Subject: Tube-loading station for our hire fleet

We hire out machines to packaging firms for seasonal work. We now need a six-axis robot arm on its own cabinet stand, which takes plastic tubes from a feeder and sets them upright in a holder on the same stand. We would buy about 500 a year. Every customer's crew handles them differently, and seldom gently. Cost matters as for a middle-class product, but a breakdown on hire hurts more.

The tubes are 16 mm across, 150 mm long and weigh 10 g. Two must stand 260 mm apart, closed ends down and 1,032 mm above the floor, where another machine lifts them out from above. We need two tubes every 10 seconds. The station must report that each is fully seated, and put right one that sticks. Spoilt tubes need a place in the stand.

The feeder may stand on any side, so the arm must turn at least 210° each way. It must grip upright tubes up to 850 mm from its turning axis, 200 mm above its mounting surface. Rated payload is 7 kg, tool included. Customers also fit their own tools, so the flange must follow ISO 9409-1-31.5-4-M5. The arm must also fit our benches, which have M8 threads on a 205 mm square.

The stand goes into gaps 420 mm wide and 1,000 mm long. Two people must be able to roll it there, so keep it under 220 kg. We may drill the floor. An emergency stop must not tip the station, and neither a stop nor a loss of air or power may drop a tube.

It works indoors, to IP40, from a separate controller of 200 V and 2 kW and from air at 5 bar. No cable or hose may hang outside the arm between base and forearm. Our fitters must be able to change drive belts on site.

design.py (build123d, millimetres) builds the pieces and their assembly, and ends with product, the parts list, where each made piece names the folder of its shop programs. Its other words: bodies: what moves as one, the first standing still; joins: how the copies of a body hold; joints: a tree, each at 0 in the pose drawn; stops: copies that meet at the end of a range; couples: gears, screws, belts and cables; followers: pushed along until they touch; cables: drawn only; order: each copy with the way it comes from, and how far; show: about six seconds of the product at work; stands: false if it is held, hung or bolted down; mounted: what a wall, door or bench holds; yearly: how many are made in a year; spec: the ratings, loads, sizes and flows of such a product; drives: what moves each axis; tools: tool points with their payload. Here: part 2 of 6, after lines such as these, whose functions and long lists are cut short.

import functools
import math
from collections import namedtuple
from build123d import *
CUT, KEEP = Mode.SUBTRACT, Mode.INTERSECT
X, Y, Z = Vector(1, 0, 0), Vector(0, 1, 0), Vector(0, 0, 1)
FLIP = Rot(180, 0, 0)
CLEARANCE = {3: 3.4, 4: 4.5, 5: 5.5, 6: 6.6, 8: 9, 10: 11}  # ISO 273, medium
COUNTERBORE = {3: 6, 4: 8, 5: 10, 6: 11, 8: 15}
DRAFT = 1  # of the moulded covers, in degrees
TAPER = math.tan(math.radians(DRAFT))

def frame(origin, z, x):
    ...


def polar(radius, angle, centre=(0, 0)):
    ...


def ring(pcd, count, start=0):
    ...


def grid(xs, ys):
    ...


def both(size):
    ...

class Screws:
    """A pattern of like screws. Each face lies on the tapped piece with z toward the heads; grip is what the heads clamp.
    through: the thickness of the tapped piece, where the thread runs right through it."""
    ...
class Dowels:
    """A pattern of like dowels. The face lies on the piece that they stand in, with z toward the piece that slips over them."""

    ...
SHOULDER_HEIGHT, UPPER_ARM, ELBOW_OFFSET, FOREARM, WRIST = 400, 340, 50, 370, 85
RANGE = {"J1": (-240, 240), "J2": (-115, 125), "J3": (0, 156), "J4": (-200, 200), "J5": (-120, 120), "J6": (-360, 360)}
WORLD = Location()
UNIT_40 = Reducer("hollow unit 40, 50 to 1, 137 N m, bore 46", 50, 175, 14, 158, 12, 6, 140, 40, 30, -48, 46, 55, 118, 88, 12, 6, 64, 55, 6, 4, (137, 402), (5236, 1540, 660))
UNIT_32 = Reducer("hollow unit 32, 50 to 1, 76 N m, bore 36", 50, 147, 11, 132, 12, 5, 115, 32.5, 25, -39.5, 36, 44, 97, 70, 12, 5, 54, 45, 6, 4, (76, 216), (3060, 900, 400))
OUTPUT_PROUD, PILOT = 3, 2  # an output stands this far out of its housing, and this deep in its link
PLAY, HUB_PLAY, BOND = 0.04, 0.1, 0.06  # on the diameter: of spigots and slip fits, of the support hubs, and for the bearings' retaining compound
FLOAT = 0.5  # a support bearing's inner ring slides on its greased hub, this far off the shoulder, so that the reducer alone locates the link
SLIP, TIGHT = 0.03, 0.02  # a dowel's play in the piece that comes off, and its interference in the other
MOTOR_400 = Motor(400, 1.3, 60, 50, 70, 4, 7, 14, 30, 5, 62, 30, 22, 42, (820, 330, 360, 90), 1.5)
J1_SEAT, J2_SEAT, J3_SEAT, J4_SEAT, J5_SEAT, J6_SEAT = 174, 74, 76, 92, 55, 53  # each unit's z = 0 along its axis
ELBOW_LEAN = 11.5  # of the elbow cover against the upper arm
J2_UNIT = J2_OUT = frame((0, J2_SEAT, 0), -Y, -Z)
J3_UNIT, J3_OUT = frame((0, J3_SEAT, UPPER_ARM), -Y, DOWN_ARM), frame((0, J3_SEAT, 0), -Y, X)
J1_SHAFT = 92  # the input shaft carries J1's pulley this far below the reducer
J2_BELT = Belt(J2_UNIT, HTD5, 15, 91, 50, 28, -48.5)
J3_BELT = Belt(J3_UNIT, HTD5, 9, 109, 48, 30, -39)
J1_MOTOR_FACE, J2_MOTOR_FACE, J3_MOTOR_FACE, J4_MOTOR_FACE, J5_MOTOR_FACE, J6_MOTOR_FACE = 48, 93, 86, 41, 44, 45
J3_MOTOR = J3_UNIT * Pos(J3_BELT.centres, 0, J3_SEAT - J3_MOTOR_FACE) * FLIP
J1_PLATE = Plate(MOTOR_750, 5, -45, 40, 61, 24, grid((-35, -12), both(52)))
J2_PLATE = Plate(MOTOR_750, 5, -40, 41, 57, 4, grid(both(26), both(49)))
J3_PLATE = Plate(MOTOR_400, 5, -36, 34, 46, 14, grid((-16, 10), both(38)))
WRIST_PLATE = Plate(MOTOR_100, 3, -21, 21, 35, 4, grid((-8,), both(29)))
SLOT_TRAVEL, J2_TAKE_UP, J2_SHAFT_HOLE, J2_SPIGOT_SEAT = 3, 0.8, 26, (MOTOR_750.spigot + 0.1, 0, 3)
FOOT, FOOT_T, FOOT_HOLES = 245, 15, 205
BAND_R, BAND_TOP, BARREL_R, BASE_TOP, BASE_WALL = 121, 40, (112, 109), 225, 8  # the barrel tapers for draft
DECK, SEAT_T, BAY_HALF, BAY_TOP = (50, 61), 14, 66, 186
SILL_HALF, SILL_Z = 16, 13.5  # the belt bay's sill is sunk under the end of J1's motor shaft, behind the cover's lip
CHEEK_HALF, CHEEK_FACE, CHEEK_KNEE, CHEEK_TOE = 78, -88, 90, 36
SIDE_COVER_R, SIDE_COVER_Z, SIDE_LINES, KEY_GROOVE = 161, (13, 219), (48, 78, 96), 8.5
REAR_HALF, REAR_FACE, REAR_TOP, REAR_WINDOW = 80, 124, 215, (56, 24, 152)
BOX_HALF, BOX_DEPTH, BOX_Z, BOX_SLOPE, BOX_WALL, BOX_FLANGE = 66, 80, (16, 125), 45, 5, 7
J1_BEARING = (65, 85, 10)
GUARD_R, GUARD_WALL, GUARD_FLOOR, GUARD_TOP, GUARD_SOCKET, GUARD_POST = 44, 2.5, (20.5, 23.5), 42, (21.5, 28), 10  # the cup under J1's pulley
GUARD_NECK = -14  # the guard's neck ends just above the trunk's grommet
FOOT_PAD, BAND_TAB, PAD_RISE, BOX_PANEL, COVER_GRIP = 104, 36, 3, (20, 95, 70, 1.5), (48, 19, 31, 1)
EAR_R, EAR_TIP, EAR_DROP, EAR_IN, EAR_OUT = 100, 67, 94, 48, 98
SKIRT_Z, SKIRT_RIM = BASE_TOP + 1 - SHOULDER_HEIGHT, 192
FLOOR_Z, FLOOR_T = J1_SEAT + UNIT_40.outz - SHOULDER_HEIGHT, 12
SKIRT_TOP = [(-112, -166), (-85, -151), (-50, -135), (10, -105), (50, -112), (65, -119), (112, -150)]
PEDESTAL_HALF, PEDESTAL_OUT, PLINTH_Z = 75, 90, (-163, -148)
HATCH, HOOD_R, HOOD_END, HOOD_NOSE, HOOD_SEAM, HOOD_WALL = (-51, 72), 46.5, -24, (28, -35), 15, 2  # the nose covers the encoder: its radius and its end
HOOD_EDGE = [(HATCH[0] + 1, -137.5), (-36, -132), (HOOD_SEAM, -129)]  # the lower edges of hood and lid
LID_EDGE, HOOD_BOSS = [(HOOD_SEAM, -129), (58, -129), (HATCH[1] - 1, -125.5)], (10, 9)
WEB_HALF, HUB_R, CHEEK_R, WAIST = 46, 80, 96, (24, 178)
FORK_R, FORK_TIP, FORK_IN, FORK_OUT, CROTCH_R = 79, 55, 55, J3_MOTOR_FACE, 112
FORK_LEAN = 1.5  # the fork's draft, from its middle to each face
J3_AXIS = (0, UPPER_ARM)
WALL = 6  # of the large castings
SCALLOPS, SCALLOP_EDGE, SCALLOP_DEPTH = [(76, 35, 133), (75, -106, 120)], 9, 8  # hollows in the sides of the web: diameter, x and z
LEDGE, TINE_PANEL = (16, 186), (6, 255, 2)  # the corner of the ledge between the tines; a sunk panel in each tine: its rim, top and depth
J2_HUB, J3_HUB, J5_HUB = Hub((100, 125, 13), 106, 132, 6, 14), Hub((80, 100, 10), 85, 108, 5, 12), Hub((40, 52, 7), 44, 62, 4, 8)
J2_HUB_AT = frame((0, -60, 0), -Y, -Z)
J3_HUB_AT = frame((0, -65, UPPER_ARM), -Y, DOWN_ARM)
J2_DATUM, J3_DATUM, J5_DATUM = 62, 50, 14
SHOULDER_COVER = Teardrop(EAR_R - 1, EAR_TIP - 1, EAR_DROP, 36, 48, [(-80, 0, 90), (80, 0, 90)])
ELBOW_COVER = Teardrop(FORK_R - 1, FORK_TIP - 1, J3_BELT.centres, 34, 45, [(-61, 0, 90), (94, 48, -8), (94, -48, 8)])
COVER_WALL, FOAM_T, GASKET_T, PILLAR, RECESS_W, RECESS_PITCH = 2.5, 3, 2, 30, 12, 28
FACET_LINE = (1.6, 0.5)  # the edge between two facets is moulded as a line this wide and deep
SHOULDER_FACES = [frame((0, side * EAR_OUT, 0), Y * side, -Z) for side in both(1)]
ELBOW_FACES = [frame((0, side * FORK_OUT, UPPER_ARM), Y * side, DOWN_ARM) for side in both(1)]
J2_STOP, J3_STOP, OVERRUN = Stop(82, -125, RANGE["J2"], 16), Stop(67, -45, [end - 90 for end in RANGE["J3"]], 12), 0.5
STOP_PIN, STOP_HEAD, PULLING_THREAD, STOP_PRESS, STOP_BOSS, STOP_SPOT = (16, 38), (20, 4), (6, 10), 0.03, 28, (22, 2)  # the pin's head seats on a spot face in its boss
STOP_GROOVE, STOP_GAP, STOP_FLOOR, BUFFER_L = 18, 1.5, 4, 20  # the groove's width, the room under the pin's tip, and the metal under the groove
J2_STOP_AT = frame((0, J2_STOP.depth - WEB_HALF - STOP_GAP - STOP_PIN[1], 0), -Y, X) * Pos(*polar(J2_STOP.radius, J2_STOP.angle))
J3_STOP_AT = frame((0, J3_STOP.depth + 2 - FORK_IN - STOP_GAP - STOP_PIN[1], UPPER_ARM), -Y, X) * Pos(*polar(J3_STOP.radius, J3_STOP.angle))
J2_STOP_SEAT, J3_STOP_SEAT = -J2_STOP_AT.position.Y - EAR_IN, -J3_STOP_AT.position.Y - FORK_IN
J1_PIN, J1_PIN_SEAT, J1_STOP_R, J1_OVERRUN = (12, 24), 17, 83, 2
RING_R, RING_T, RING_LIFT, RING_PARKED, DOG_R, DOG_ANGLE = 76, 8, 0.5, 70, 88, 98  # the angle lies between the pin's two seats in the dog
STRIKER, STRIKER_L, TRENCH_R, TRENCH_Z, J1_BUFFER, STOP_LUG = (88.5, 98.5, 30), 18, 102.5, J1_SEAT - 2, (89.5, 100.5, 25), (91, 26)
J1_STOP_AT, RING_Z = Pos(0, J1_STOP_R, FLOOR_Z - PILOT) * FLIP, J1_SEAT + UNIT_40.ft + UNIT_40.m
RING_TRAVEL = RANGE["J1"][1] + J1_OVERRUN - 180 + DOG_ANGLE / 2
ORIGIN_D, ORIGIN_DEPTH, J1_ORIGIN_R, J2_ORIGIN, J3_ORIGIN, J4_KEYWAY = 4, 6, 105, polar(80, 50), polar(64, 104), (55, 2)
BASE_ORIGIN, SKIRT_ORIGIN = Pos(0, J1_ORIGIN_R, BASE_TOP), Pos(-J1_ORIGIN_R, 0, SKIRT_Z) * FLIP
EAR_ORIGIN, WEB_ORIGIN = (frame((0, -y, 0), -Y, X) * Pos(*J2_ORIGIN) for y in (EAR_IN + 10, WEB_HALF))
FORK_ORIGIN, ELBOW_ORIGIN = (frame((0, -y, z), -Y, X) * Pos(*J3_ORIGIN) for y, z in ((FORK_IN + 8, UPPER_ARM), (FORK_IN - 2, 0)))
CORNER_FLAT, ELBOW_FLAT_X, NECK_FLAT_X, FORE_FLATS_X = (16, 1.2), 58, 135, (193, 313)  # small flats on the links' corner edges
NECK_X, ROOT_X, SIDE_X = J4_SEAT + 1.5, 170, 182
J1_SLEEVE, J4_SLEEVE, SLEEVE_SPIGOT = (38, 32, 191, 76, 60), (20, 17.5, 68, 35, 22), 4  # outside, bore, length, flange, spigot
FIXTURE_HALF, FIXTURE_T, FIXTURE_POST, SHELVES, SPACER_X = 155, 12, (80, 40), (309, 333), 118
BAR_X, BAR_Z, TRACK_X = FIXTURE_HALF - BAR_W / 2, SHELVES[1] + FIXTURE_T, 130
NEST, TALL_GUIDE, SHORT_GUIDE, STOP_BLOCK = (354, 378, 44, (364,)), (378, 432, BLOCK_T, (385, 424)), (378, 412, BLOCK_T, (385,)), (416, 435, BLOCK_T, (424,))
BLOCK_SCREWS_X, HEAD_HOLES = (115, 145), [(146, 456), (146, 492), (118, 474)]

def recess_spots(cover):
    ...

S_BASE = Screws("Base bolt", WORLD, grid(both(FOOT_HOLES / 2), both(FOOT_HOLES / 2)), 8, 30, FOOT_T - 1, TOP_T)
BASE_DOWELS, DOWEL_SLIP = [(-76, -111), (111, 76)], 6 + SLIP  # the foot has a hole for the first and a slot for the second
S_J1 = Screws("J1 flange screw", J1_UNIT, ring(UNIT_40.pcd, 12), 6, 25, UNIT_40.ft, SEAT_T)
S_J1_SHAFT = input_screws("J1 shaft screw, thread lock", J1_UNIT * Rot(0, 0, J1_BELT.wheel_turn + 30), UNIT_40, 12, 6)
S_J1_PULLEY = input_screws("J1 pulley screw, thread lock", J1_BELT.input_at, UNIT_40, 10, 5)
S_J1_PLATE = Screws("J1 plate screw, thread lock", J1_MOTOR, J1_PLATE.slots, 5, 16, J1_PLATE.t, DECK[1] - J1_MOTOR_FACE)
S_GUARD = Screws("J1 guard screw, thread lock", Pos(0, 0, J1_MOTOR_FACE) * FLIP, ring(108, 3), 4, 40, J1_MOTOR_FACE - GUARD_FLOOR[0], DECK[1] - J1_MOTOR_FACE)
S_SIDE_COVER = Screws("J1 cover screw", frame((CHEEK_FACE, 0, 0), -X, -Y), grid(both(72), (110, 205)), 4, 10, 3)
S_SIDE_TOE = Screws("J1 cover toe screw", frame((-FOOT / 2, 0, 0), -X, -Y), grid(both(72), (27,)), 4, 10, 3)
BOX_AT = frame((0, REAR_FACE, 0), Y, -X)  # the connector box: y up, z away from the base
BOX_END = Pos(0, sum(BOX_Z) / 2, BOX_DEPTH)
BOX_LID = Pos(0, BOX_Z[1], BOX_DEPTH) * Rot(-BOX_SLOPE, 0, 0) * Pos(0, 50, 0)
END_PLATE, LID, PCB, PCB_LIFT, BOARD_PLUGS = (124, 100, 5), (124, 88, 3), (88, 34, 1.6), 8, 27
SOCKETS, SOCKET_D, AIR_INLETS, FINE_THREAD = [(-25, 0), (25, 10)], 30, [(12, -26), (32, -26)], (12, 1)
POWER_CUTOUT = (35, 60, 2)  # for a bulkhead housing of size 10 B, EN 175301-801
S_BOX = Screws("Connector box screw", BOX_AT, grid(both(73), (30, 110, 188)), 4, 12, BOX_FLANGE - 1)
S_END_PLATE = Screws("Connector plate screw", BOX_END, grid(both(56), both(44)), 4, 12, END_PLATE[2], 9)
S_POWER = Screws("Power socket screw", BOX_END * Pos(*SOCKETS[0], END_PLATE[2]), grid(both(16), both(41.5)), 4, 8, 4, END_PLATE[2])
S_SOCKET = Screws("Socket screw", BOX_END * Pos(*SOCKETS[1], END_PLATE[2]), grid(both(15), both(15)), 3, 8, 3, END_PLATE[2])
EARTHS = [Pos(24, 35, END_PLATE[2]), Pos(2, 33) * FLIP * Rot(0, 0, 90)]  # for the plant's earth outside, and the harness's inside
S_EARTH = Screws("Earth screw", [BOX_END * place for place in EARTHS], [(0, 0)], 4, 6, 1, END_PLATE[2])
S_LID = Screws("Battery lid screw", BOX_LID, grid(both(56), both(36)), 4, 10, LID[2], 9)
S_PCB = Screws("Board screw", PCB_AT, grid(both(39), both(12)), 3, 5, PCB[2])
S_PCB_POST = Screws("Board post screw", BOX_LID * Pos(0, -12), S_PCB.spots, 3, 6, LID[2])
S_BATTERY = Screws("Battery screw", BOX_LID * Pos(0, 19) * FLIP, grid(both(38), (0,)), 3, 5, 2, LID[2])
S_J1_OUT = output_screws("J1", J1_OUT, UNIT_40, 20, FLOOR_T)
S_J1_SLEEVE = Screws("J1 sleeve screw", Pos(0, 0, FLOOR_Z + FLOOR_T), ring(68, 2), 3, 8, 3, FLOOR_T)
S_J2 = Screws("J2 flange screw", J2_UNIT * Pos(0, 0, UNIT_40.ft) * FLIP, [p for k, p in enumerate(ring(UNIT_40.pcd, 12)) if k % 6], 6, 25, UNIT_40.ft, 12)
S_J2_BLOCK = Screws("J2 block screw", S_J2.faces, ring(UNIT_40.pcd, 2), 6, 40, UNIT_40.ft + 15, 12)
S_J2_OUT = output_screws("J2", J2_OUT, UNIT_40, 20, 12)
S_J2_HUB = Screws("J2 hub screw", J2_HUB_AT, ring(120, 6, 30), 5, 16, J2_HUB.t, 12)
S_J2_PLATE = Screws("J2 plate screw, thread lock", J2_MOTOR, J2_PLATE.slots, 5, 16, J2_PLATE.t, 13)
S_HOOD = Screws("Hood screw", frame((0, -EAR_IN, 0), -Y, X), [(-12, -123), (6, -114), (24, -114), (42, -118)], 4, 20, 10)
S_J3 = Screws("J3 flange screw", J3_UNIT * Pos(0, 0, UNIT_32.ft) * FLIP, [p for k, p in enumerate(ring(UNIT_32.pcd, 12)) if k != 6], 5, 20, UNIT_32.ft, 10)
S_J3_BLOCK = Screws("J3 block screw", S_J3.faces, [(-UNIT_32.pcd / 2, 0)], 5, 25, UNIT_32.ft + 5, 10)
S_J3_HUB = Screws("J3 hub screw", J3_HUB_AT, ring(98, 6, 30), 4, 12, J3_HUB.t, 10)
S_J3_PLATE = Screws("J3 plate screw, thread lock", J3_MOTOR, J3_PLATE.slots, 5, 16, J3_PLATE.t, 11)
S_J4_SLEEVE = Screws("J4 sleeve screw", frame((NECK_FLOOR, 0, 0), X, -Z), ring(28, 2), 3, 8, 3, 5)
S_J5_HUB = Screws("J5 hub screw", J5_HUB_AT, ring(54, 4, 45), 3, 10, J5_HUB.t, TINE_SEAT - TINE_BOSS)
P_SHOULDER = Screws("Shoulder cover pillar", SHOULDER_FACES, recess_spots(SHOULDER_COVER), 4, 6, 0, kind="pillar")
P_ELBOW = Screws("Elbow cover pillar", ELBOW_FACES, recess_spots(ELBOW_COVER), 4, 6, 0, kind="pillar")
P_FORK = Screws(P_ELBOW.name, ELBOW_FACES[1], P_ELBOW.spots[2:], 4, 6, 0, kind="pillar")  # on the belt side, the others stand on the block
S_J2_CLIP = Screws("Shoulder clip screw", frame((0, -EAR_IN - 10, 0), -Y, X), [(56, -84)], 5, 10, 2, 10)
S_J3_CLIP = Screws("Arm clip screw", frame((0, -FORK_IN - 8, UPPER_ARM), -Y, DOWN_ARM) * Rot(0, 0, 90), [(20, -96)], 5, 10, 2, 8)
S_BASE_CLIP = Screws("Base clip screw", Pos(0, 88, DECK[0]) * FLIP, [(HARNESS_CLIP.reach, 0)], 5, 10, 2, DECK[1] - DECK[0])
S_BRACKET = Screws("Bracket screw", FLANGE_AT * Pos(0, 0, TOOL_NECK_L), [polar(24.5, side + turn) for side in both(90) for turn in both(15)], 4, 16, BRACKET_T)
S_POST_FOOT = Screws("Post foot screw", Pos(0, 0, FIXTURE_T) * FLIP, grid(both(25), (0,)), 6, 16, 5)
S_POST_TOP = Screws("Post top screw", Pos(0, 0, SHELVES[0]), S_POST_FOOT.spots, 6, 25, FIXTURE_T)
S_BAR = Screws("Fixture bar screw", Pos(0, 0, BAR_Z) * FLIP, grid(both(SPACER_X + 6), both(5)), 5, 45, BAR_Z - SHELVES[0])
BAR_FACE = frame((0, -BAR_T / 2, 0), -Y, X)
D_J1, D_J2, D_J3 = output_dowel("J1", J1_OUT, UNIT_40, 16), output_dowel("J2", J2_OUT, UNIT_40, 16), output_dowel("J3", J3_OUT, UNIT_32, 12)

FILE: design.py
D_BRACKET = Dowels("Bracket dowel", S_BRACKET.faces[0], ring(49, 2, 90), 3, 8)
D_FIXTURE = Dowels("Fixture dowel", WORLD, grid(both(65), (0,)), 6, 20)
D_POST_FOOT = Dowels("Post foot dowel", S_POST_FOOT.faces[0], grid(both(33), (12,)), 6, 20)
D_POST_TOP = Dowels("Post top dowel", S_POST_TOP.faces[0], D_POST_FOOT.spots, 6, 20)
D_BAR = Dowels("Fixture bar dowel", S_BAR.faces[0], grid((SPACER_X - 6, 6 - SPACER_X), (0,)), 6, 45, 11)  # through both shelves and the spacer
D_NEST = Dowels("Nest bar dowel", BAR_FACE, grid((TRACK_X, -TRACK_X), NEST[3]), 6, 20)
D_HEAD = Dowels("Head plate dowel", BAR_FACE, [(side * HEAD_HOLES[0][0], HEAD_HOLES[2][1]) for side in (1, -1)], 6, 20)


# ================================================================ sketches and features
def disc(d, x=0, y=0):
    with BuildSketch() as sketch:
        with Locations((x, y)):
            Circle(d / 2)
    return sketch.sketch


def rect(x0, x1, y0, y1, r=0):
    with BuildSketch() as sketch:
        with Locations(((x0 + x1) / 2, (y0 + y1) / 2)):
            Rectangle(abs(x1 - x0), abs(y1 - y0))
        if r:
            fillet(sketch.vertices(), r)
    return sketch.sketch


def centred(width, height, r=0):
    return rect(*both(width / 2), *both(height / 2), r)


def hexagon(flats):
    with BuildSketch() as sketch:
        RegularPolygon(flats / 2, 6, major_radius=False)
    return sketch.sketch


def slot(length, width, x=0, y=0, angle=0):
    with BuildSketch() as sketch:
        with Locations((x, y)):
            SlotCenterToCenter(length, width, rotation=angle)
    return sketch.sketch


def outline(*corners):
    """A polygon; a third number rounds that corner."""
    points = [corner[:2] for corner in corners]
    if sum(a[0] * b[1] - a[1] * b[0] for a, b in zip(points, points[1:] + points[:1])) < 0:
        points.reverse()
    with BuildSketch() as sketch:
        Polygon(*points, align=None)
        for x, y, r in (corner for corner in corners if len(corner) == 3):
            fillet(sketch.vertices().sort_by_distance((x, y, 0))[0], r)
    return sketch.sketch


def teardrop(r, tip, length, size=1):
    """Two arcs, about the origin and about x = length, and the lines between; size shrinks both arcs toward their centres."""
    angle = math.degrees(math.acos((r - tip) / length))
    big, small = ([polar(radius * size, side * angle, (x, 0)) for side in (1, -1)] for radius, x in ((r, 0), (tip, length)))
    with BuildSketch() as sketch:
        with BuildLine():
            ThreePointArc(big[0], (-r * size, 0), big[1])
            Line(big[1], small[1])
            ThreePointArc(small[1], (length + tip * size, 0), small[0])
            Line(small[0], big[0])
        make_face()
    return sketch.sketch


def crowned(a, b, side, top):
    """Corners at (a, b); the sides bulge to x = side, top and bottom to y = top."""
    with BuildSketch() as sketch:
        with BuildLine():
            for s in (1, -1):
                ThreePointArc((s * a, s * b), (0, s * top), (-s * a, s * b))
                if side > a:
                    ThreePointArc((-s * a, s * b), (-s * side, 0), (-s * a, -s * b))
                else:
                    Line((-s * a, s * b), (-s * a, -s * b))
        make_face()
    return sketch.sketch


def pad(sketch, z0, z1, mode=Mode.ADD, at=WORLD):
    extrude(at * Pos(0, 0, z0) * sketch, amount=z1 - z0, dir=Plane(at).z_dir, mode=mode)


def tapered(sketch, z0, z1, draft=DRAFT, mode=Mode.ADD, at=WORLD):
    """A pad that narrows from z0 to z1; a negative draft widens it."""
    extrude(at * Pos(0, 0, z0) * sketch, amount=z1 - z0, dir=Plane(at).z_dir, taper=draft, mode=mode)


def side_view(sketch, y):
    return Plane.XZ.offset(-y) * sketch


def across(sketch, y0, y1, mode=Mode.ADD):
    """Extrudes a sketch drawn in x and z along y."""
    extrude(side_view(sketch, y0), amount=y1 - y0, dir=Y, mode=mode)


def along(sketch, x0, x1, mode=Mode.ADD):
    """Extrudes a sketch drawn in y and z along x."""
    extrude(Plane.YZ.offset(x0) * sketch, amount=x1 - x0, dir=X, mode=mode)


def turned(*corners, mode=Mode.ADD, at=WORLD):
    """Revolves a profile of (radius, z) corners."""
    revolve(at * (Plane.XZ * outline(*corners)), Axis(at.position, Plane(at).z_dir), mode=mode)


def seat(at, d, mouth, floor, lead=0.5):
    """A bore from z = mouth to z = floor, with a lead-in at its mouth."""
    way = math.copysign(1, floor - mouth)
    turned((0, mouth - way), (d / 2 + lead, mouth - way), (d / 2 + lead, mouth), (d / 2, mouth + way * lead), (d / 2, floor), (0, floor), mode=CUT, at=at)


def holes(places, d, z0, z1):
    with Locations(*[place * Pos(0, 0, (z0 + z1) / 2) for place in places]):
        Cylinder(d / 2, abs(z1 - z0), mode=CUT)


def tap(*patterns):
    for screws in patterns:
        holes(screws.mouths, screws.d, -screws.depth, 0)


def clear(screws, sink=0):
    """Clearance holes, with counterbores that run sink above the heads' seats."""
    holes(screws.mouths, CLEARANCE[screws.d], 0, screws.grip)
    if sink:
        holes(screws.mouths, COUNTERBORE[screws.d], screws.grip, screws.grip + sink)


def ream(*patterns, through=None):
    """The holes into which dowels are pressed."""
    for dowels in patterns:
        holes(dowels.mouths, dowels.d - TIGHT, -(through or dowels.depth), 0)


def slip(*patterns, through=None):
    for dowels in patterns:
        holes(dowels.mouths, dowels.d + SLIP, 0, through or dowels.reach)


def corner_flats(x, y, z, sides=both(1)):
    length, depth = CORNER_FLAT
    for across_y, up in grid(both(1), sides):
        pad(centred(length, 20), -depth, 8, CUT, frame((x, across_y * y, up * z), Y * across_y + Z * up, X))


def buffer_arc(stop):
    return math.degrees(BUFFER_L / stop.radius)


def buffer_angles(stop):
    """Where the pin stands as it meets each buffer."""
    return stop.angle + stop.travel[0] - OVERRUN, stop.angle + stop.travel[1] + OVERRUN


def stop_groove(stop):
    start, end = buffer_angles(stop)
    with BuildSketch() as groove:
        with BuildLine(mode=Mode.PRIVATE):
            path = CenterArc((0, 0), stop.radius, start - buffer_arc(stop), end - start + 2 * buffer_arc(stop))
        SlotArc(path, STOP_GROOVE)
    return groove.sketch


def stop_boss(stop, hub):
    return disc(STOP_BOSS, *polar(stop.radius, stop.angle)) - disc(hub.flange + 3)


def stop_seat(at, length):
    holes([at], STOP_SPOT[0], 0, STOP_SPOT[1])
    seat(at, STOP_PIN[0], 0, -length)


def buffer_places(stop, face):
    middle = frame((0, stop.depth / 2 - face, 0), -Y, X)
    return [middle * Rot(0, 0, angle) * turn for angle, turn in zip(buffer_angles(stop), (FLIP, WORLD))]


def spots_on(at, spots):
    return [at * Pos(x, y) for x, y in spots]

# ================================================================ base
# Each casting is a skin less a room; stock is what the foundry leaves on the faces that are machined.
def cheek_profile(gap=0):
    return outline((-40, FOOT_T), (-40, SIDE_COVER_Z[1]), (CHEEK_FACE - gap, SIDE_COVER_Z[1]), (CHEEK_FACE - gap, CHEEK_KNEE), (-FOOT / 2 - gap, CHEEK_TOE), (-FOOT / 2 - gap, FOOT_T))


def side_lines(x0, x1, draft=0):
    for side, z in grid(both(1), SIDE_LINES):
        wall = Pos(CHEEK_FACE, side * CHEEK_HALF, z) * Rot(0, 0, side * draft) * Plane.YZ.location
        pad(outline((side, -2), (-0.7 * side, 0), (side, 2)), x0 - CHEEK_FACE, x1 - CHEEK_FACE, CUT, wall)


def base_skin(stock=0):
    with BuildPart() as skin:
        across(cheek_profile(), *both(CHEEK_HALF))
        side_lines(-FOOT / 2, -40)
        pad(centred(FOOT, FOOT, 14), -stock, FOOT_T)
        turned((0, FOOT_T), (BAND_R, FOOT_T), (BAND_R - 1, BAND_TOP, 4), (BARREL_R[0], BAND_TOP, 3), (BARREL_R[1], BASE_TOP + stock), (0, BASE_TOP + stock))
        pad(outline((-REAR_HALF, 8), (REAR_HALF, 8), (REAR_HALF, REAR_TOP, 8), (-REAR_HALF, REAR_TOP, 8)), -60, stock, at=BOX_AT)
        for half, front, z in ((FOOT_PAD / 2, FOOT / 2, FOOT_T), (BAND_TAB / 2, BAND_R - 4, BAND_TOP)):  # raised pads on the front
            loft([Pos(0, 0, z + lift) * rect(*both(half - lean), lean - front, -100) for lift, lean in ((-2, 0), (PAD_RISE, 0.3))])
    return skin.part


def base_room(stock=0):
    inside, under = BARREL_R[1] - BASE_WALL, J1_SEAT - SEAT_T
    with BuildPart() as room:
        turned((0, -9), (inside + 1, -9), (inside + 1, DECK[0], 4), (J1_BEARING[1] / 2 - 2, DECK[0]), (J1_BEARING[1] / 2 - 2, DECK[1]), (inside + 1, DECK[1], 4),
               (inside, under, 4), (UNIT_40.body / 2 - 2, under), (UNIT_40.body / 2 - 2, J1_SEAT + stock), (88, J1_SEAT + stock), (89, TRENCH_Z),
               (TRENCH_R, TRENCH_Z, 2), (TRENCH_R, RING_Z + RING_T + 3), (inside, RING_Z + RING_T + 8), (inside, BASE_TOP + 9), (0, BASE_TOP + 9))
        pad(rect(-114, -60, *both(BAY_HALF), 6), -9, DECK[0])  # belt bay
        pad(rect(-130, -60, *both(BAY_HALF)), FOOT_T, DECK[0])
        pad(rect(-130, -60, *both(SILL_HALF)), SILL_Z, FOOT_T)
        along(rect(*both(BAY_HALF), DECK[1], under, 4), -130, -60)  # motor bay
        along(rect(*both(BAY_HALF - 6), under - 20, BAY_TOP, 6), -130, -85)
        pad(rect(-140, -68, *both(42), 5), DECK[0], DECK[1])
        pad(rect(-130, -111, *both(BAY_HALF)), DECK[0], DECK[1])
        for z0, z1 in ((REAR_WINDOW[1], DECK[0]), (DECK[1], REAR_WINDOW[2])):
            pad(rect(*both(REAR_WINDOW[0]), z0, z1, 6), -50, 9, at=BOX_AT)
        pad(rect(*both(REAR_WINDOW[0] - 8), REAR_WINDOW[2] - 12, REAR_TOP - 14, 6), -11, 9, at=BOX_AT)
        for side in both(1):  # pads for the motor plate
            pad(rect(-111, -68, side * 42, side * 60), J1_MOTOR_FACE - stock, DECK[0], CUT)
        for x, y in S_GUARD.spots:
            pad(disc(14, x, y), J1_MOTOR_FACE - stock, DECK[0], CUT)
        pad(rect(0, TRENCH_R + 2, *both(STOP_LUG[1] / 2)) - disc(2 * STOP_LUG[0]), TRENCH_Z - 1, TRENCH_Z + J1_BUFFER[2], CUT)  # J1's stop lug, 5 under the shoulder's boss
    return room.part


def dowel_slot():
    return slot(2, DOWEL_SLIP, *BASE_DOWELS[1], 45)


def make_base():
    with BuildPart() as base:
        add(base_skin())
        add(base_room(), mode=CUT)
        seat(WORLD, UNIT_40.body, J1_SEAT, J1_SEAT - SEAT_T - 1)
        seat(WORLD, J1_BEARING[1], DECK[1], DECK[0] - 1)  # H7: the outer ring floats
        tap(S_J1, S_J1_PLATE, S_SIDE_COVER, S_SIDE_TOE, S_BOX, S_BASE_CLIP, S_GUARD)
        holes([BASE_ORIGIN], ORIGIN_D, -ORIGIN_DEPTH, 0)
        clear(S_BASE, sink=2)
        holes([Pos(*BASE_DOWELS[0])], DOWEL_SLIP, 0, FOOT_T)
        pad(dowel_slot(), 0, FOOT_T, CUT)
    return base.part


def make_j1_guard():
    """A fixed cup that keeps the harness off J1's pulley and belt; the sleeve's end turns in its socket, and its neck keeps a finger in the grommet off the belt."""
    (under, floor), (collar, lip), mouth, socket = GUARD_FLOOR, GUARD_SOCKET, J1_SLEEVE[1] / 2 + 0.5, J1_SLEEVE[0] / 2 + 0.3
    lean, inside, throat = (GUARD_TOP - floor) * TAPER, GUARD_R - GUARD_WALL, mouth - (floor - GUARD_NECK) * TAPER
    with BuildPart() as guard:
        turned((mouth, floor), (throat, GUARD_NECK, 0.8), (throat + GUARD_WALL, GUARD_NECK, 0.8), (mouth + GUARD_WALL, under, 1.5),
               (GUARD_R, under, 2.5), (GUARD_R, floor), (GUARD_R - lean, GUARD_TOP), (inside + lean, GUARD_TOP), (inside, floor, 1.5),
               (collar, floor, 0.8), (collar - lean, lip), (socket + 0.8, lip), (socket + 0.1, lip - 1), (socket, floor))
        tapered(rect(-60, -12, *both(60)) - disc(2 * collar + 4), floor, GUARD_TOP + 1, -DRAFT, CUT)  # the belt's way out
        for x, y in S_GUARD.spots:
            pad(slot(16, GUARD_POST + 2, math.hypot(x, y) - 8), under, floor, at=Rot(0, 0, math.degrees(math.atan2(y, x))))
            tapered(disc(GUARD_POST, x, y), floor, J1_MOTOR_FACE)
            tapered(disc(CLEARANCE[S_GUARD.d], x, y), floor, J1_MOTOR_FACE, -DRAFT, CUT)
        holes(S_GUARD.mouths, CLEARANCE[S_GUARD.d], J1_MOTOR_FACE - floor, S_GUARD.grip)
    return guard.part


def make_j1_stop_ring():
    """Lies greased on the flange screws, round the reducer's body."""
    with BuildPart() as stop:
        with BuildSketch():
            Circle(DOG_R)
            add(outline((0, 0), *[polar(2 * DOG_R, angle) for angle in both(DOG_ANGLE / 2 - 3)]), mode=KEEP)
            with Locations(*[polar(J1_STOP_R, angle) for angle in both(DOG_ANGLE / 2)]):
                Circle(J1_PIN[0] / 2, mode=CUT)
            Circle(RING_R)
            add(rect(RING_R, STRIKER[1], *both(STRIKER[2] / 2), 1))
            Circle(UNIT_40.body / 2 + 0.3, mode=CUT)
        extrude(amount=RING_T)
    return stop.part


def make_j1_striker():
    """Is butt-welded under the ring's tab, and dressed flush."""
    with BuildPart() as striker:
        pad(rect(*STRIKER[:2], *both(STRIKER[2] / 2)), -STRIKER_L, 0)
    return striker.part


def make_j1_buffer():
    """Reaches from the base's lug to where the striker ends its travel."""
    inner, outer, height = J1_BUFFER
    with BuildPart() as buffer:
        with BuildSketch():
            Circle(outer)
            Circle(inner, mode=CUT)
            add(rect(0, TRENCH_R, STOP_LUG[1] / 2, TRENCH_R), mode=KEEP)
            add(Rot(0, 0, 180 - RING_TRAVEL) * rect(0, TRENCH_R, -TRENCH_R, -STRIKER[2] / 2), mode=KEEP)
        extrude(amount=height / 2, both=True)
    return buffer.part


def key_groove(width, length=90):
    """Widens with the draft from its floor, z = 0."""
    with BuildPart(mode=Mode.PRIVATE) as groove:
        tapered(slot(12, width + 2 * length * TAPER), 0, length)
    return Pos(0, 0, length) * FLIP * groove.part


def side_cover_body(wall):
    """A crowned box with drafted sides, and a groove that leads the key to each screw; with wall, the room inside."""
    def section(x):
        inset = wall + (CHEEK_FACE - x) * TAPER
        return Plane.YZ.offset(x) * rect(*both(CHEEK_HALF - inset), SIDE_COVER_Z[0] + inset, SIDE_COVER_Z[1] - inset)

    with BuildPart() as body:
        loft([section(-60), section(-SIDE_COVER_R - 1)], ruled=True)
        pad(disc(2 * (SIDE_COVER_R - wall)), 0, BASE_TOP, KEEP)
        fillet([edge for edge in body.edges() if edge.center().X < -61 and edge.bounding_box().size.Z > 100], 12 - wall)
        fillet([edge for edge in body.edges() if edge.center().X < -61 and edge.bounding_box().size.Z < 100], 5 - wall)
        for screws in (S_SIDE_COVER, S_SIDE_TOE):
            for x, y in screws.spots:
                add(screws.faces[0] * Pos(x + math.copysign(6, x), y, screws.grip - 4 * wall) * key_groove(KEY_GROOVE + 1.6 * wall), mode=CUT)
    return body.part


def side_cover_seat():
    """What the cover lies against: the base's cheeks, foot and barrel."""
    toe, low, high = -FOOT / 2, -50, BASE_TOP + 50
    with BuildPart() as base:
        across(outline((0, low), (0, high), (CHEEK_FACE, high), (CHEEK_FACE, CHEEK_KNEE), (toe, CHEEK_TOE), (toe, FOOT_T + 2), (toe - 1, FOOT_T + 1), (toe - 1, low)), *both(FOOT))
        pad(disc(2 * BARREL_R[0]), low, high)
    return base.part


def make_j1_cover():
    half, z0, z1, depth = COVER_GRIP
    with BuildPart() as cover:
        add(side_cover_body(0))
        add(side_cover_body(COVER_WALL), mode=CUT)
        add(side_cover_seat(), mode=CUT)
        side_lines(-SIDE_COVER_R, -40, DRAFT)
        pad(rect(-200, -100, *both(half)) - disc(2 * (SIDE_COVER_R - depth)), z0, z1, CUT)
        clear(S_SIDE_COVER)
        clear(S_SIDE_TOE)
    return cover.part


def box_body(wall, lid_wall, z0):
    with BuildPart() as body:
        loft([Pos(0, 0, z) * rect(*both(BOX_HALF - wall - lean), BOX_Z[0] + wall + lean, REAR_TOP - 6 - wall, 8 - wall) for z, lean in ((z0, 0), (BOX_DEPTH - lid_wall, 1.5))])
        pad(centred(300, 300), -lid_wall, 100, CUT, BOX_LID)
    return body.part


def box_skin(stock=0):
    with BuildPart() as skin:
        add(box_body(0, -stock, 0))
        pad(rect(*both(REAR_HALF), 10, REAR_TOP, 8), -stock, BOX_FLANGE)
        y0, y1, end, rise = BOX_PANEL
        loft([Pos(0, 0, z) * rect(*both(BOX_HALF + rise - lean), y0 + lean, y1 - lean) for z, lean in ((0, 0), (end, 1.4))])  # a raised panel on each side
    return skin.part


def box_room():
    with BuildPart() as room:
        add(box_body(BOX_WALL, 9, -8))
        pad(centred(98, 78, 8), -12, 8, at=BOX_END)
        pad(centred(98, 66, 4), -12, 8, at=BOX_LID)
    return room.part


def lid_seat():
    return rect(*both(BOX_HALF + 10), -62, 56, 9)


def make_connector_box():
    with BuildPart() as box:
        add(box_skin())
        add(box_room(), mode=CUT)
        pad(lid_seat(), 0, 10, CUT, BOX_LID)
        clear(S_BOX.on(WORLD), sink=2)
        tap(S_END_PLATE, S_LID)
    return box.part


def make_connector_plate():
    with BuildPart() as plate:
        pad(centred(*END_PLATE[:2], 5), 0, END_PLATE[2])
        pad(centred(*POWER_CUTOUT), 0, END_PLATE[2], CUT, Pos(*SOCKETS[0]))
        holes([Pos(*SOCKETS[1])], SOCKET_D + 1, 0, END_PLATE[2])
        holes(spots_on(WORLD, AIR_INLETS), FINE_THREAD[0], 0, END_PLATE[2])
        clear(S_END_PLATE.on(WORLD))
        tap(S_POWER.on(Pos(*SOCKETS[0], END_PLATE[2])), S_SOCKET.on(Pos(*SOCKETS[1], END_PLATE[2])), S_EARTH.on(*EARTHS))
    return plate.part


def make_battery_lid():
    with BuildPart() as lid:
        pad(centred(*LID[:2], 5), 0, LID[2])
        clear(S_LID.on(WORLD))
        clear(S_PCB_POST.on(BOX_LID.inverse() * S_PCB_POST.faces[0]))
        tap(S_BATTERY.on(BOX_LID.inverse() * S_BATTERY.faces[0]))
    return lid.part


def make_battery_board():
    with BuildPart() as board:
        pad(centred(*PCB[:2]), 0, PCB[2])
        holes(spots_on(WORLD, S_PCB.spots), 3.2, 0, PCB[2])
    return board.part


SHAFT_BORE, SHAFT_WAIST, SHAFT_COLLAR, SHAFT_JOURNAL = 40, 47, 69, (14, 26.5, 30)


def make_j1_input_shaft():
    """The pulley's seat is z = 0, the reducer's input end z = J1_SHAFT."""
    spigot, journal, pilot = (UNIT_40.ind - PLAY) / 2, (J1_BEARING[0] - BOND) / 2, (UNIT_40.bore - PLAY) / 2
    start, shoulder, waist = SHAFT_JOURNAL
    with BuildPart() as shaft:
        turned((SHAFT_BORE / 2, 0), (spigot - 0.5, 0), (spigot, 0.5), (spigot, start), (journal, start + 1), (journal, shoulder), (SHAFT_COLLAR / 2, shoulder),
               (SHAFT_COLLAR / 2, J1_SHAFT), (pilot, J1_SHAFT), (pilot, J1_SHAFT + 2.5), (pilot - 0.5, J1_SHAFT + 3), (SHAFT_BORE / 2, J1_SHAFT + 3))
        pad(disc(80) - disc(SHAFT_WAIST), waist, J1_SHAFT - S_J1_SHAFT.grip, CUT)
        tap(S_J1_PULLEY.on(FLIP))
        upper = S_J1_SHAFT.on(Pos(0, 0, J1_SHAFT) * Rot(0, 0, 30) * FLIP)
        clear(upper)
        holes(upper.mouths, 5, J1_SHAFT - waist, J1_SHAFT)  # the key passes through the lower flange
    return shaft.part


# ================================================================ shoulder
def ear_outline(inset=0):
    return Rot(0, 0, -90) * teardrop(EAR_R - inset, EAR_TIP - inset, EAR_DROP)


def skirt_profile(drop, bottom):
    return outline(*[(x, z - drop) for x, z in SKIRT_TOP], (SKIRT_TOP[-1][0], bottom), (SKIRT_TOP[0][0], bottom))


def shoulder_skin(stock=0):
    with BuildPart() as skin:
        loft([side_view(skirt_profile(drop, SKIRT_Z - 20), y) for y, drop in ((-112, 2), (0, 0), (112, 2))], ruled=True)
        pad(disc(2 * BARREL_R[1]), SKIRT_Z, 0, KEEP)
        for side in both(1):  # the skirt stays low beside the covers
            along(outline((side * (PEDESTAL_OUT - 4), PLINTH_Z[0] + 1), (side * 112, PLINTH_Z[0] - 2), (side * 112, 0), (side * (PEDESTAL_OUT - 4), 0)), *both(112), CUT)
        turned((0, FLOOR_Z - PILOT - stock), (RING_R, FLOOR_Z - PILOT - stock), (RING_R, FLOOR_Z + 7), (92, SKIRT_Z), (0, SKIRT_Z))  # its rim keeps the stop ring down
        pad(rect(*both(STOP_BOSS / 2), 60, 100) & disc(SKIRT_RIM - 5), FLOOR_Z - PILOT - stock, SKIRT_Z)  # boss for J1's stop pin
        if stock:
            pad(disc(2 * BARREL_R[1]) - disc(SKIRT_RIM), SKIRT_Z - stock, SKIRT_Z)
        for side in both(1):
            with BuildPart():  # ear and pedestal
                loft([side_view(ear_outline(inset), side * y) for y, inset in ((EAR_IN, -0.5), (EAR_OUT + stock, 0.5))])
                loft([side_view(rect(*both(PEDESTAL_HALF - inset), PLINTH_Z[0] + 2, -50), side * y) for y, inset in ((EAR_IN, 0), (PEDESTAL_OUT, 1))])
            loft([side_view(rect(*both(PEDESTAL_HALF + 2 - inset), PLINTH_Z[0] + inset - 0.5, PLINTH_Z[1] - inset, 2), side * y) for y, inset in ((EAR_IN, -1), (PEDESTAL_OUT + 3, 0))])
        across(rect(*both(J2_PLATE.half), -169, -100, 6), EAR_IN, J2_MOTOR_FACE + stock)  # seat of the motor plate
    return skin.part


def shoulder_room(stock=0):
    motor = -J2_BELT.centres
    with BuildPart() as room:
        across(skirt_profile(WALL + 2, SKIRT_Z - 20), *both(EAR_IN))
        pad(disc(2 * (BARREL_R[1] - 12)), SKIRT_Z + WALL + 1, 0, KEEP)
        turned((0, FLOOR_Z + FLOOR_T - 1), (66, FLOOR_Z + FLOOR_T - 1, 5), (84, SKIRT_Z + WALL + 1), (0, SKIRT_Z + WALL + 1))
        pad(disc(UNIT_40.opcd + 12), FLOOR_Z, FLOOR_Z + FLOOR_T + stock, CUT)  # seat of the output screws and the sleeve
        pad(rect(*HATCH, *both(EAR_IN)), -160, -95)
        across(rect(*both(42), motor - 42, motor + 42, 6), 20, J2_MOTOR_FACE)  # the motor's tunnel
        across(rect(*both(42), motor - 40, motor + 42, 6), 20, EAR_OUT + 9)
        across(rect(*both(34), motor, -84), J2_SEAT - UNIT_40.ft - 1, EAR_OUT + 9)
        across(rect(*both(PEDESTAL_HALF - 8), -160, -60, 6) - disc(UNIT_40.od + 16), EAR_IN + 7, J2_MOTOR_FACE - S_J2_PLATE.through)
        across(disc(UNIT_40.od + 2 - 2 * stock), J2_SEAT - UNIT_40.ft + stock, EAR_OUT + 9)
        across(disc(UNIT_40.body - 4), EAR_IN - 5, J2_SEAT)
        with BuildPart():  # the cable pocket, with bosses for the hub and the cover
            across(ear_outline(7), -EAR_OUT - 9, -EAR_IN - 10)
            across(disc(J2_HUB.flange + 2), J2_HUB_AT.position.Y - stock, 0, CUT)
            for x, _, _ in SHOULDER_COVER.recesses:
                across(slot(RECESS_PITCH, 12, 0, -x), -EAR_OUT - stock, 0, CUT)
            across(rect(*both(RECESS_PITCH / 2 + 6), 80, EAR_R), -EAR_OUT - stock, 0, CUT)
            across(stop_boss(J2_STOP, J2_HUB), J2_STOP_AT.position.Y - STOP_SPOT[1], 0, CUT)
        across(disc(J2_HUB.spigot - 4), -EAR_OUT, 5 - EAR_IN)
        across(rect(*both(32), -168, -128, 8), -76, -40)
    return room.part


def j2_plate_seat():
    return rect(*both(J2_PLATE.half + 0.5), -J2_BELT.centres - J2_PLATE.front - J2_TAKE_UP, -J2_BELT.centres + 42, 6)


def make_shoulder():
    with BuildPart() as shoulder:
        add(shoulder_skin())
        add(shoulder_room(), mode=CUT)
        across(j2_plate_seat(), J2_MOTOR_FACE, 120, CUT)
        seat(WORLD, UNIT_40.outd, FLOOR_Z - PILOT, FLOOR_Z)
        pad(disc(J1_SLEEVE[4]), FLOOR_Z, FLOOR_Z + FLOOR_T, CUT)
        pad(disc(SKIRT_RIM) - disc(UNIT_40.body - 2), FLOOR_Z - PILOT, FLOOR_Z - PILOT + RING_LIFT, CUT)
        seat(J2_UNIT, UNIT_40.body, UNIT_40.ft, J2_SEAT - EAR_IN + 1)
        seat(J2_HUB_AT, J2_HUB.spigot, 0, -13)
        clear(S_J1_OUT)
        clear(S_HOOD)
        extrude(D_J1.slot(0), amount=D_J1.shut, mode=CUT)
        holes([J1_STOP_AT], J1_PIN[0] - STOP_PRESS, -J1_PIN_SEAT - 1, 0)
        stop_seat(J2_STOP_AT, J2_STOP_SEAT)
        holes([SKIRT_ORIGIN, EAR_ORIGIN], ORIGIN_D, -16, 0)
        tap(S_J1_SLEEVE, S_J2, S_J2_BLOCK, S_J2_HUB, S_J2_PLATE, S_J2_CLIP, P_SHOULDER.on(SHOULDER_FACES[0]))
    return shoulder.part


def hood_body(wall):
    """An apron flush with the skirt, an arch over the motor and one over its encoder; with wall, the room inside."""
    axis, end = -J2_BELT.centres, EAR_IN + 10
    with BuildPart() as body:
        across(skirt_profile(wall * 1.1, -180), -EAR_IN, end)
        if wall:
            split(bisect_by=Plane(Pos(0, wall - EAR_IN, axis) * Rot(-90 - DRAFT, 0, 0)))
        for r, face in ((HOOD_R, HOOD_END), HOOD_NOSE):
            foot = polar(r - wall, 2 * DRAFT)
            with BuildPart():
                across(Pos(0, axis) * (disc(2 * (r - wall)) + outline(foot, (-foot[0], foot[1]), (wall - r - 2, -r), (r - wall + 2, -r))), face - 2, end)
                split(bisect_by=Plane(Pos(0, face + wall, axis) * Rot(-90 - DRAFT, 0, 0)))
    return body.part


def hood_plan(lower_edge, beyond=0):
    return rect(lower_edge[0][0] - beyond, lower_edge[-1][0] + beyond, -EAR_IN - 10, EAR_IN - 0.5 + beyond)


def hood_piece(lower_edge, spots):
    d, length = HOOD_BOSS
    with BuildPart() as hood:
        add(hood_body(0))
        with BuildPart(mode=CUT):
            add(hood_body(HOOD_WALL))
            for x, z in spots:  # each boss runs up into the apron
                with BuildPart(mode=CUT):
                    across(Pos(x, z + 20) * Rot(0, 0, -90) * teardrop(d / 2 + 0.5, d / 2, 20), -EAR_IN, length + 2 - EAR_IN)
                    split(bisect_by=Plane(Pos(0, length - EAR_IN, z) * Rot(90 - DRAFT, 0, 0)))
        tapered(hood_plan(lower_edge), HOOD_EDGE[0][1] - 1, -80, mode=KEEP)
        across(outline(*lower_edge, (lower_edge[-1][0], 0), (lower_edge[0][0], 0)), *both(EAR_IN + 1), KEEP)
        holes(spots_on(S_HOOD.faces[0], spots), S_HOOD.d + 1, -length - 1, 0)  # for heat-set inserts
    return hood.part


def make_j2_hood():
    """Closes the hatch over the J2 motor."""
    return hood_piece(HOOD_EDGE, S_HOOD.spots[:2])


def make_j2_plug_lid():
    """Draws out from under the upper arm, and opens the way to the J2 motor's plugs."""
    return hood_piece(LID_EDGE, S_HOOD.spots[2:])


def facet_lines(cover):
    angle = math.degrees(math.acos((cover.r - cover.tip) / cover.length))
    with BuildSketch() as lines:
        add(slot(cover.length, FACET_LINE[0], cover.length / 2))
        for x, side in grid((0, cover.length), both(1)):
            add(Pos(x, 0) * Rot(0, 0, side * angle) * rect(0, cover.r, *both(0.45 * FACET_LINE[0])))
    return lines.sketch


def teardrop_body(cover, wall):
    """A drafted rim, a bevelled edge and a crown that rises to a ridge; with wall, the room inside."""
    def section(z, inset, size=1):
        return Pos(0, 0, z) * teardrop(cover.r - wall - inset, cover.tip - wall - inset, cover.length, size)

    rim, rise, edge = cover.rim - wall, cover.crest - cover.rim, 3 - 0.6 * wall
    with BuildPart() as body:
        loft([section(-wall, 0), section(rim - edge, 1), section(rim, 1 + edge)], ruled=True)
        crown = loft([section(rim + rise * lift, 1 + edge, size) for size, lift in ((1, 0), (0.5, 0.58), (0.1, 0.94) if wall else (0.02, 1))])
        if not wall:
            with BuildPart(mode=CUT):
                pad(facet_lines(cover), rim + 0.1, cover.crest + 1)
                add(Pos(0, 0, -FACET_LINE[1]) * crown, mode=CUT)
        floor = PILLAR - GASKET_T + COVER_WALL - wall
        for x, y, angle in cover.recesses:
            loft([Pos(0, 0, z) * slot(RECESS_PITCH, RECESS_W + 2 * wall + grow, x, y, angle) for z, grow in ((floor, -0.5), (floor + 25, 1.5))], mode=CUT)
    return body.part


def teardrop_cover(cover):
    with BuildPart() as shell:
        add(teardrop_body(cover, 0))
        add(teardrop_body(cover, COVER_WALL), mode=CUT)
        holes(spots_on(WORLD, recess_spots(cover)), CLEARANCE[4], 0, cover.crest)
    return shell.part


def make_shoulder_cover():
    return teardrop_cover(SHOULDER_COVER)


def make_elbow_cover():
    return teardrop_cover(ELBOW_COVER)


def gasket(cover):
    """Closed-cell foam, which the cover squeezes by a third; at the tip it stands back from the cover's gate."""
    with BuildPart() as seal:
        pad(teardrop(cover.r + 0.5, cover.tip - 0.7, cover.length), 0, FOAM_T)
        pad(teardrop(cover.r - 4, cover.tip - 4.5, cover.length), 0, FOAM_T, CUT)
    return seal.part


def make_shoulder_gasket():
    return gasket(SHOULDER_COVER)


def make_elbow_gasket():
    return gasket(ELBOW_COVER)


def block_screw(unit, screws):
    return Screws(screws.name, Pos(0, 0, -unit.ft), [(unit.pcd / 2, 0)], screws.d, screws.length, screws.grip)


def cover_block(unit, cover, height, screws):
    """Stands on a reducer's flange under one of its screws, and carries two of the cover's pillars."""
    reach, inner = -cover.recesses[0][0], unit.body / 2 + 0.5
    with BuildPart() as block:
        with BuildSketch() as plan:
            Circle(unit.od / 2)
            Circle(inner, mode=CUT)
            add(rect(0, unit.od, *both(RECESS_PITCH / 2 + 6)), mode=KEEP)
            fillet([v for v in plan.vertices() if abs(v.Y) > 1], 2)
        extrude(amount=height)
        holes(spots_on(WORLD, grid((reach,), both(RECESS_PITCH / 2))), 4, height - 10, height)
        clear(block_screw(unit, screws), sink=10)
    return block.part


def make_j2_cover_block():
    return cover_block(UNIT_40, SHOULDER_COVER, EAR_OUT - J2_SEAT, S_J2_BLOCK)

def make_j3_cover_block():
    return cover_block(UNIT_32, ELBOW_COVER, FORK_OUT - J3_SEAT, S_J3_BLOCK)


def hub_profile(hub):
    bore, _, width = hub.bearing
    journal, spigot, end = (bore - PLAY) / 2, (hub.spigot - HUB_PLAY) / 2, -hub.reach - width
    return [(journal - 0.5, end), (journal, end + 0.5), (journal, -hub.reach), (spigot - 0.5, -hub.reach), (spigot, 0.5 - hub.reach), (spigot, 0), (hub.flange / 2, 0), (hub.flange / 2, hub.t)]


def jacking_threads(hub, screws):
    return spots_on(Pos(0, 0, hub.t), ring(2 * math.hypot(*screws.spots[0]), 2))


def support_hub(hub, screws):
    """A hollow stub axle opposite a reducer; the cables pass through it, and two of its screws jack it out."""
    inside, end = hub.bearing[0] / 2 - 5, -hub.reach - hub.bearing[2]
    with BuildPart() as axle:
        turned(*hub_profile(hub), (inside + 1, hub.t), (inside, hub.t - 1), (inside, end + 1), (inside + 1, end))
        clear(screws.on(WORLD))
        holes(jacking_threads(hub, screws), screws.d, -hub.t, 0)
    return axle.part


def make_j2_hub():
    return support_hub(J2_HUB, S_J2_HUB)


def make_j3_hub():
    return support_hub(J3_HUB, S_J3_HUB)


def make_j5_hub():
    return support_hub(J5_HUB, S_J5_HUB)


def stop_pin_profile():
    shank, length, head = (STOP_PIN[0] + STOP_PRESS) / 2, STOP_PIN[1], STOP_HEAD[0] / 2
    return [(shank - 0.5, -length), (shank, 1 - length), (shank, 0), (head, 0)]


def make_stop_pin():
    """Is pressed in up to its head, and drawn by its thread."""
    with BuildPart() as pin:
        turned((0, -STOP_PIN[1]), *stop_pin_profile(), (STOP_HEAD[0] / 2, STOP_HEAD[1]), (0, STOP_HEAD[1]))
        holes([Pos(0, 0, STOP_HEAD[1])], PULLING_THREAD[0], -PULLING_THREAD[1], 0)
    return pin.part


def stop_buffer(stop):
    """One end cups the pin and the other fills the groove's end; the sides leave it room to swell."""
    r, half, arc = stop.radius, STOP_PIN[0] / 2, buffer_arc(stop)
    with BuildPart() as buffer:
        with BuildSketch():
            add(outline((0, 0), polar(2 * r, arc / 4), polar(2 * r, arc)))
            add(disc(STOP_GROOVE, *polar(r, arc)))
            add(disc(2 * (r + half)) - disc(2 * (r - half)), mode=KEEP)
            add(disc(STOP_PIN[0], r), mode=CUT)
        extrude(amount=stop.depth / 2, both=True)
    return buffer.part


def make_j2_buffer():
    return stop_buffer(J2_STOP)


def make_j3_buffer():
    return stop_buffer(J3_STOP)


def sleeve_profile(sizes):
    outside, _, length, flange, spigot = sizes
    tube, pilot = outside / 2 - 0.1, spigot / 2 - 0.1
    return [(tube - 0.3, -length), (tube, 0.3 - length), (tube, -SLEEVE_SPIGOT), (pilot - 0.5, -SLEEVE_SPIGOT), (pilot, 0.5 - SLEEVE_SPIGOT), (pilot, 0), (flange / 2, 0)]


def sleeve_flare(sizes):
    """The bore opens out toward the free end, by half the wall."""
    outside, bore, length, _, _ = sizes
    return [((outside + bore) / 4 - 0.2, -length), (bore / 2, 3 - length)]


def cable_sleeve(sizes, screws):
    _, bore, _, flange, _ = sizes
    with BuildPart() as sleeve:
        turned(*sleeve_flare(sizes)[::-1], *sleeve_profile(sizes), (flange / 2, screws.grip), (bore / 2 + 1, screws.grip), (bore / 2, screws.grip - 1))
        clear(screws.on(WORLD))
    return sleeve.part


def make_j1_sleeve():
    return cable_sleeve(J1_SLEEVE, S_J1_SLEEVE)


def make_j4_sleeve():
    return cable_sleeve(J4_SLEEVE, S_J4_SLEEVE)


def motor_plate(plate, hole=None):
    """The slots let the motor slide to tension its belt."""
    with BuildPart() as part:
        with BuildSketch() as blank:
            add(rect(plate.back, plate.front, *both(plate.half)))
            chamfer(blank.vertices().group_by(Axis.X)[-1], plate.corner)
            chamfer(blank.vertices().group_by(Axis.X)[0], 4)
            Circle((hole or plate.motor.spigot + 0.4) / 2, mode=CUT)
            with Locations(*plate.slots):
                SlotCenterToCenter(SLOT_TRAVEL, CLEARANCE[5], mode=CUT)
            with PolarLocations(plate.motor.pcd / 2, 4, start_angle=45):
                Circle(plate.motor.m / 2, mode=CUT)
        extrude(amount=plate.t)
    return part.part


def make_j1_motor_plate():
    return motor_plate(J1_PLATE)


def make_j2_motor_plate():
    """The spigot's seat is blind, so that the cover's gasket crosses a closed face."""
    with BuildPart() as plate:
        add(motor_plate(J2_PLATE, J2_SHAFT_HOLE))
        seat(WORLD, *J2_SPIGOT_SEAT)
    return plate.part


def make_j3_motor_plate():
    return motor_plate(J3_PLATE)


def make_wrist_motor_plate():
    return motor_plate(WRIST_PLATE)


# ================================================================ upper arm
def fork_outline(inset=0):
    return Pos(*J3_AXIS) * Rot(0, 0, -90 - ELBOW_LEAN) * teardrop(FORK_R - inset, FORK_TIP - inset, J3_BELT.centres)


def web_outline(inset=0):
    """The waisted web: round the J2 hub, in to the waist, and straight up the back."""
    r = HUB_R - inset
    with BuildSketch() as web:
        with BuildLine():
            ThreePointArc(polar(r, 200), polar(r, -70), polar(r, 44))
            Polyline(polar(r, 44), (WAIST[0] - inset, WAIST[1]), (-inset, 215), (-80 + inset, 215), (-92 + inset, 165), (-CHEEK_R + inset, 110), (-CHEEK_R + inset, 20), polar(r, 200))
        make_face()
    return web.sketch


HOOD_ANGLE = -90 + RANGE["J2"][0] - 5


def hood_relief(grow=0):
    """Where the hood over the J2 motor lies when the arm leans right back."""
    angle = HOOD_ANGLE
    return disc(2 * (HOOD_R + 2 + grow), *polar(J2_BELT.centres, angle)) + outline(polar(HUB_R + 1 - grow, angle), polar(160, angle), polar(160, 215), polar(HUB_R + 4 - grow, 215), polar(HUB_R + 1.5 - grow, 195), polar(HUB_R + 1.5 - grow, 175))


def crotch(grow=0):
    """The gap between the tines: round the elbow, and down to a ledge at the front."""
    x, z = LEDGE
    return disc(2 * (CROTCH_R + grow), *J3_AXIS) + outline((x - 10 - grow, 240), (x - grow, z - grow, 3 + grow), (120, z - grow), (120, 300))


def scallops(wall=0):
    """The hollows in the sides of the waist: a flat floor and a sloping band, open toward the fork; with wall, their backs."""
    for side, (d, x, z) in grid(both(1), SCALLOPS):
        loft([side_view(slot(60, d + wall + 2 * SCALLOP_EDGE * k, x, z + 30, 90), side * (WEB_HALF - wall + SCALLOP_DEPTH * k)) for k in both(1)], mode=CUT)


# The forearm's neck rolls in this room when the elbow is folded right in
NECK_SWEEP, FOLDED_NECK = 135, Pos(0, 0, UPPER_ARM) * Rot(0, RANGE["J3"][1] - 90, 0) * frame((NECK_X, 0, ELBOW_OFFSET), X, Z)


def arm_skin(stock=0):
    with BuildPart() as skin:
        loft([side_view(web_outline(inset), y) for y, inset in ((-WEB_HALF, 4), (4 - WEB_HALF, 1), (0, 0), (WEB_HALF - 4, 1), (WEB_HALF, 4))], ruled=True)
        across(hood_relief(), HOOD_END - 2, EAR_IN, CUT)
        across(Rot(0, 0, HOOD_ANGLE) * slot(40, 2 * HOOD_NOSE[0] + 5, *polar(20, 100, (J2_BELT.centres, 0)), 100), HOOD_NOSE[1] - 2, 0, CUT)
        scallops()
        loft([side_view(disc(2 * (CHEEK_R - inset)), y) for y, inset in ((-WEB_HALF, 1), (HOOD_END - 2, 0))])
        for side in both(1):
            loft([side_view(fork_outline(inset), side * y) for y, inset in ((0, -1), (FORK_OUT + stock, FORK_LEAN - 1))])
        across(crotch(), *both(FORK_IN), CUT)
        rim, top, depth = TINE_PANEL
        across(fork_outline(rim) & rect(LEDGE[0] + 1, 120, LEDGE[1] + 1, top), *both(FORK_IN + depth), CUT)
        pad(disc(NECK_SWEEP), -2, 20, CUT, FOLDED_NECK)
        if stock:
            across(disc(UNIT_40.body + 2), *both(WEB_HALF + stock))
    return skin.part


def arm_room(stock=0):
    output = J2_SEAT - UNIT_40.outz
    with BuildPart() as room:
        across(web_outline(WALL + 1) - hood_relief(WALL) - crotch(WALL), *both(WEB_HALF - WALL))
        scallops(WALL)
        across(disc(UNIT_40.outd + 6), output - S_J2_OUT.grip + 2, output, CUT)
        across(disc(UNIT_40.opcd + 16), output - S_J2_OUT.grip - stock, output, CUT)
        across(disc(2 * CHEEK_R - 1), -WEB_HALF, J2_STOP.depth + STOP_FLOOR - WEB_HALF, CUT)
        across(disc(J2_HUB.bearing[1] - 8), -WEB_HALF - 9, 0)
        across(disc(J2_DATUM - 2 * stock), 0, WEB_HALF + 9)
        with BuildPart():
            across(fork_outline(WALL + 1), -FORK_IN - 8, 0)
            # on the belt side the room leans with the skin, so that the wall does not thin toward the risers
            loft([side_view(fork_outline(WALL + 1 + lean), y) for y, lean in ((0, 0), (FORK_OUT - S_J3_PLATE.through, FORK_LEAN))])
            across(disc(2 * (CROTCH_R + WALL), *J3_AXIS), *both(FORK_OUT), CUT)
            across(crotch(WALL), *both(FORK_IN + 8), CUT)
        pad(centred(MOTOR_400.side + 6, MOTOR_400.side + 3, 5), -15, 9, at=J3_MOTOR)
        pad(rect(81, 108, *both(38), 8), -FORK_OUT + FORK_IN + 8, 9, at=ELBOW_FACES[1])
        across(disc(UNIT_32.od + 1.5 - 2 * stock, *J3_AXIS), J3_SEAT - UNIT_32.ft + stock, FORK_OUT + 9)
        across(disc(UNIT_32.body - 4, *J3_AXIS), FORK_IN - 5, J3_SEAT)
        with BuildPart():  # the cable pocket, with bosses for the hub and the cover
            across(fork_outline(WALL + 1), -FORK_OUT - 9, -FORK_IN - 8)
            across(disc(J3_HUB.flange + 2, *J3_AXIS), J3_HUB_AT.position.Y - stock, 0, CUT)
            across(Pos(*J3_AXIS) * stop_boss(J3_STOP, J3_HUB), J3_STOP_AT.position.Y - STOP_SPOT[1], 0, CUT)
            for x, y in P_ELBOW.spots:
                lean = 180 if x < 0 else math.copysign(90, y)
                pad(slot(24, 11, *polar(12, lean, (x, y)), lean), -30, stock, CUT, ELBOW_FACES[0])
        across(disc(J3_HUB.spigot - 4, *J3_AXIS), -FORK_OUT, 5 - FORK_IN)
    return room.part


def gate_flat():
    """Where the gate is milled off the back."""
    return outline((0.4 - CHEEK_R, 110, 11), (-91.6, 165, 11), (-124, 165, 11), (-128, 110, 11))


def make_upper_arm():
    with BuildPart() as arm:
        add(arm_skin())
        add(arm_room(), mode=CUT)
        across(gate_flat(), -1, WEB_HALF, CUT)
        seat(J2_OUT, UNIT_40.outd, UNIT_40.outz - PILOT, UNIT_40.outz)
        seat(J2_HUB_AT, J2_HUB.bearing[1] + BOND, -J2_HUB.reach, -J2_HUB.reach - J2_HUB.bearing[2] - FLOAT)
        seat(J3_UNIT, UNIT_32.body, UNIT_32.ft, J3_SEAT - FORK_IN + 1)
        seat(J3_HUB_AT, J3_HUB.spigot, 0, -11)
        clear(S_J2_OUT)
        extrude(D_J2.slot(0), amount=D_J2.shut, mode=CUT)
        across(stop_groove(J2_STOP), -WEB_HALF, J2_STOP.depth - WEB_HALF, CUT)
        stop_seat(J3_STOP_AT, J3_STOP_SEAT)
        holes([WEB_ORIGIN], ORIGIN_D, -ORIGIN_DEPTH, 0)
        holes([FORK_ORIGIN], ORIGIN_D, -9, 0)
        tap(S_J3, S_J3_BLOCK, S_J3_HUB, S_J3_PLATE, S_J3_CLIP, P_ELBOW.on(ELBOW_FACES[0]), P_FORK)
    return arm.part
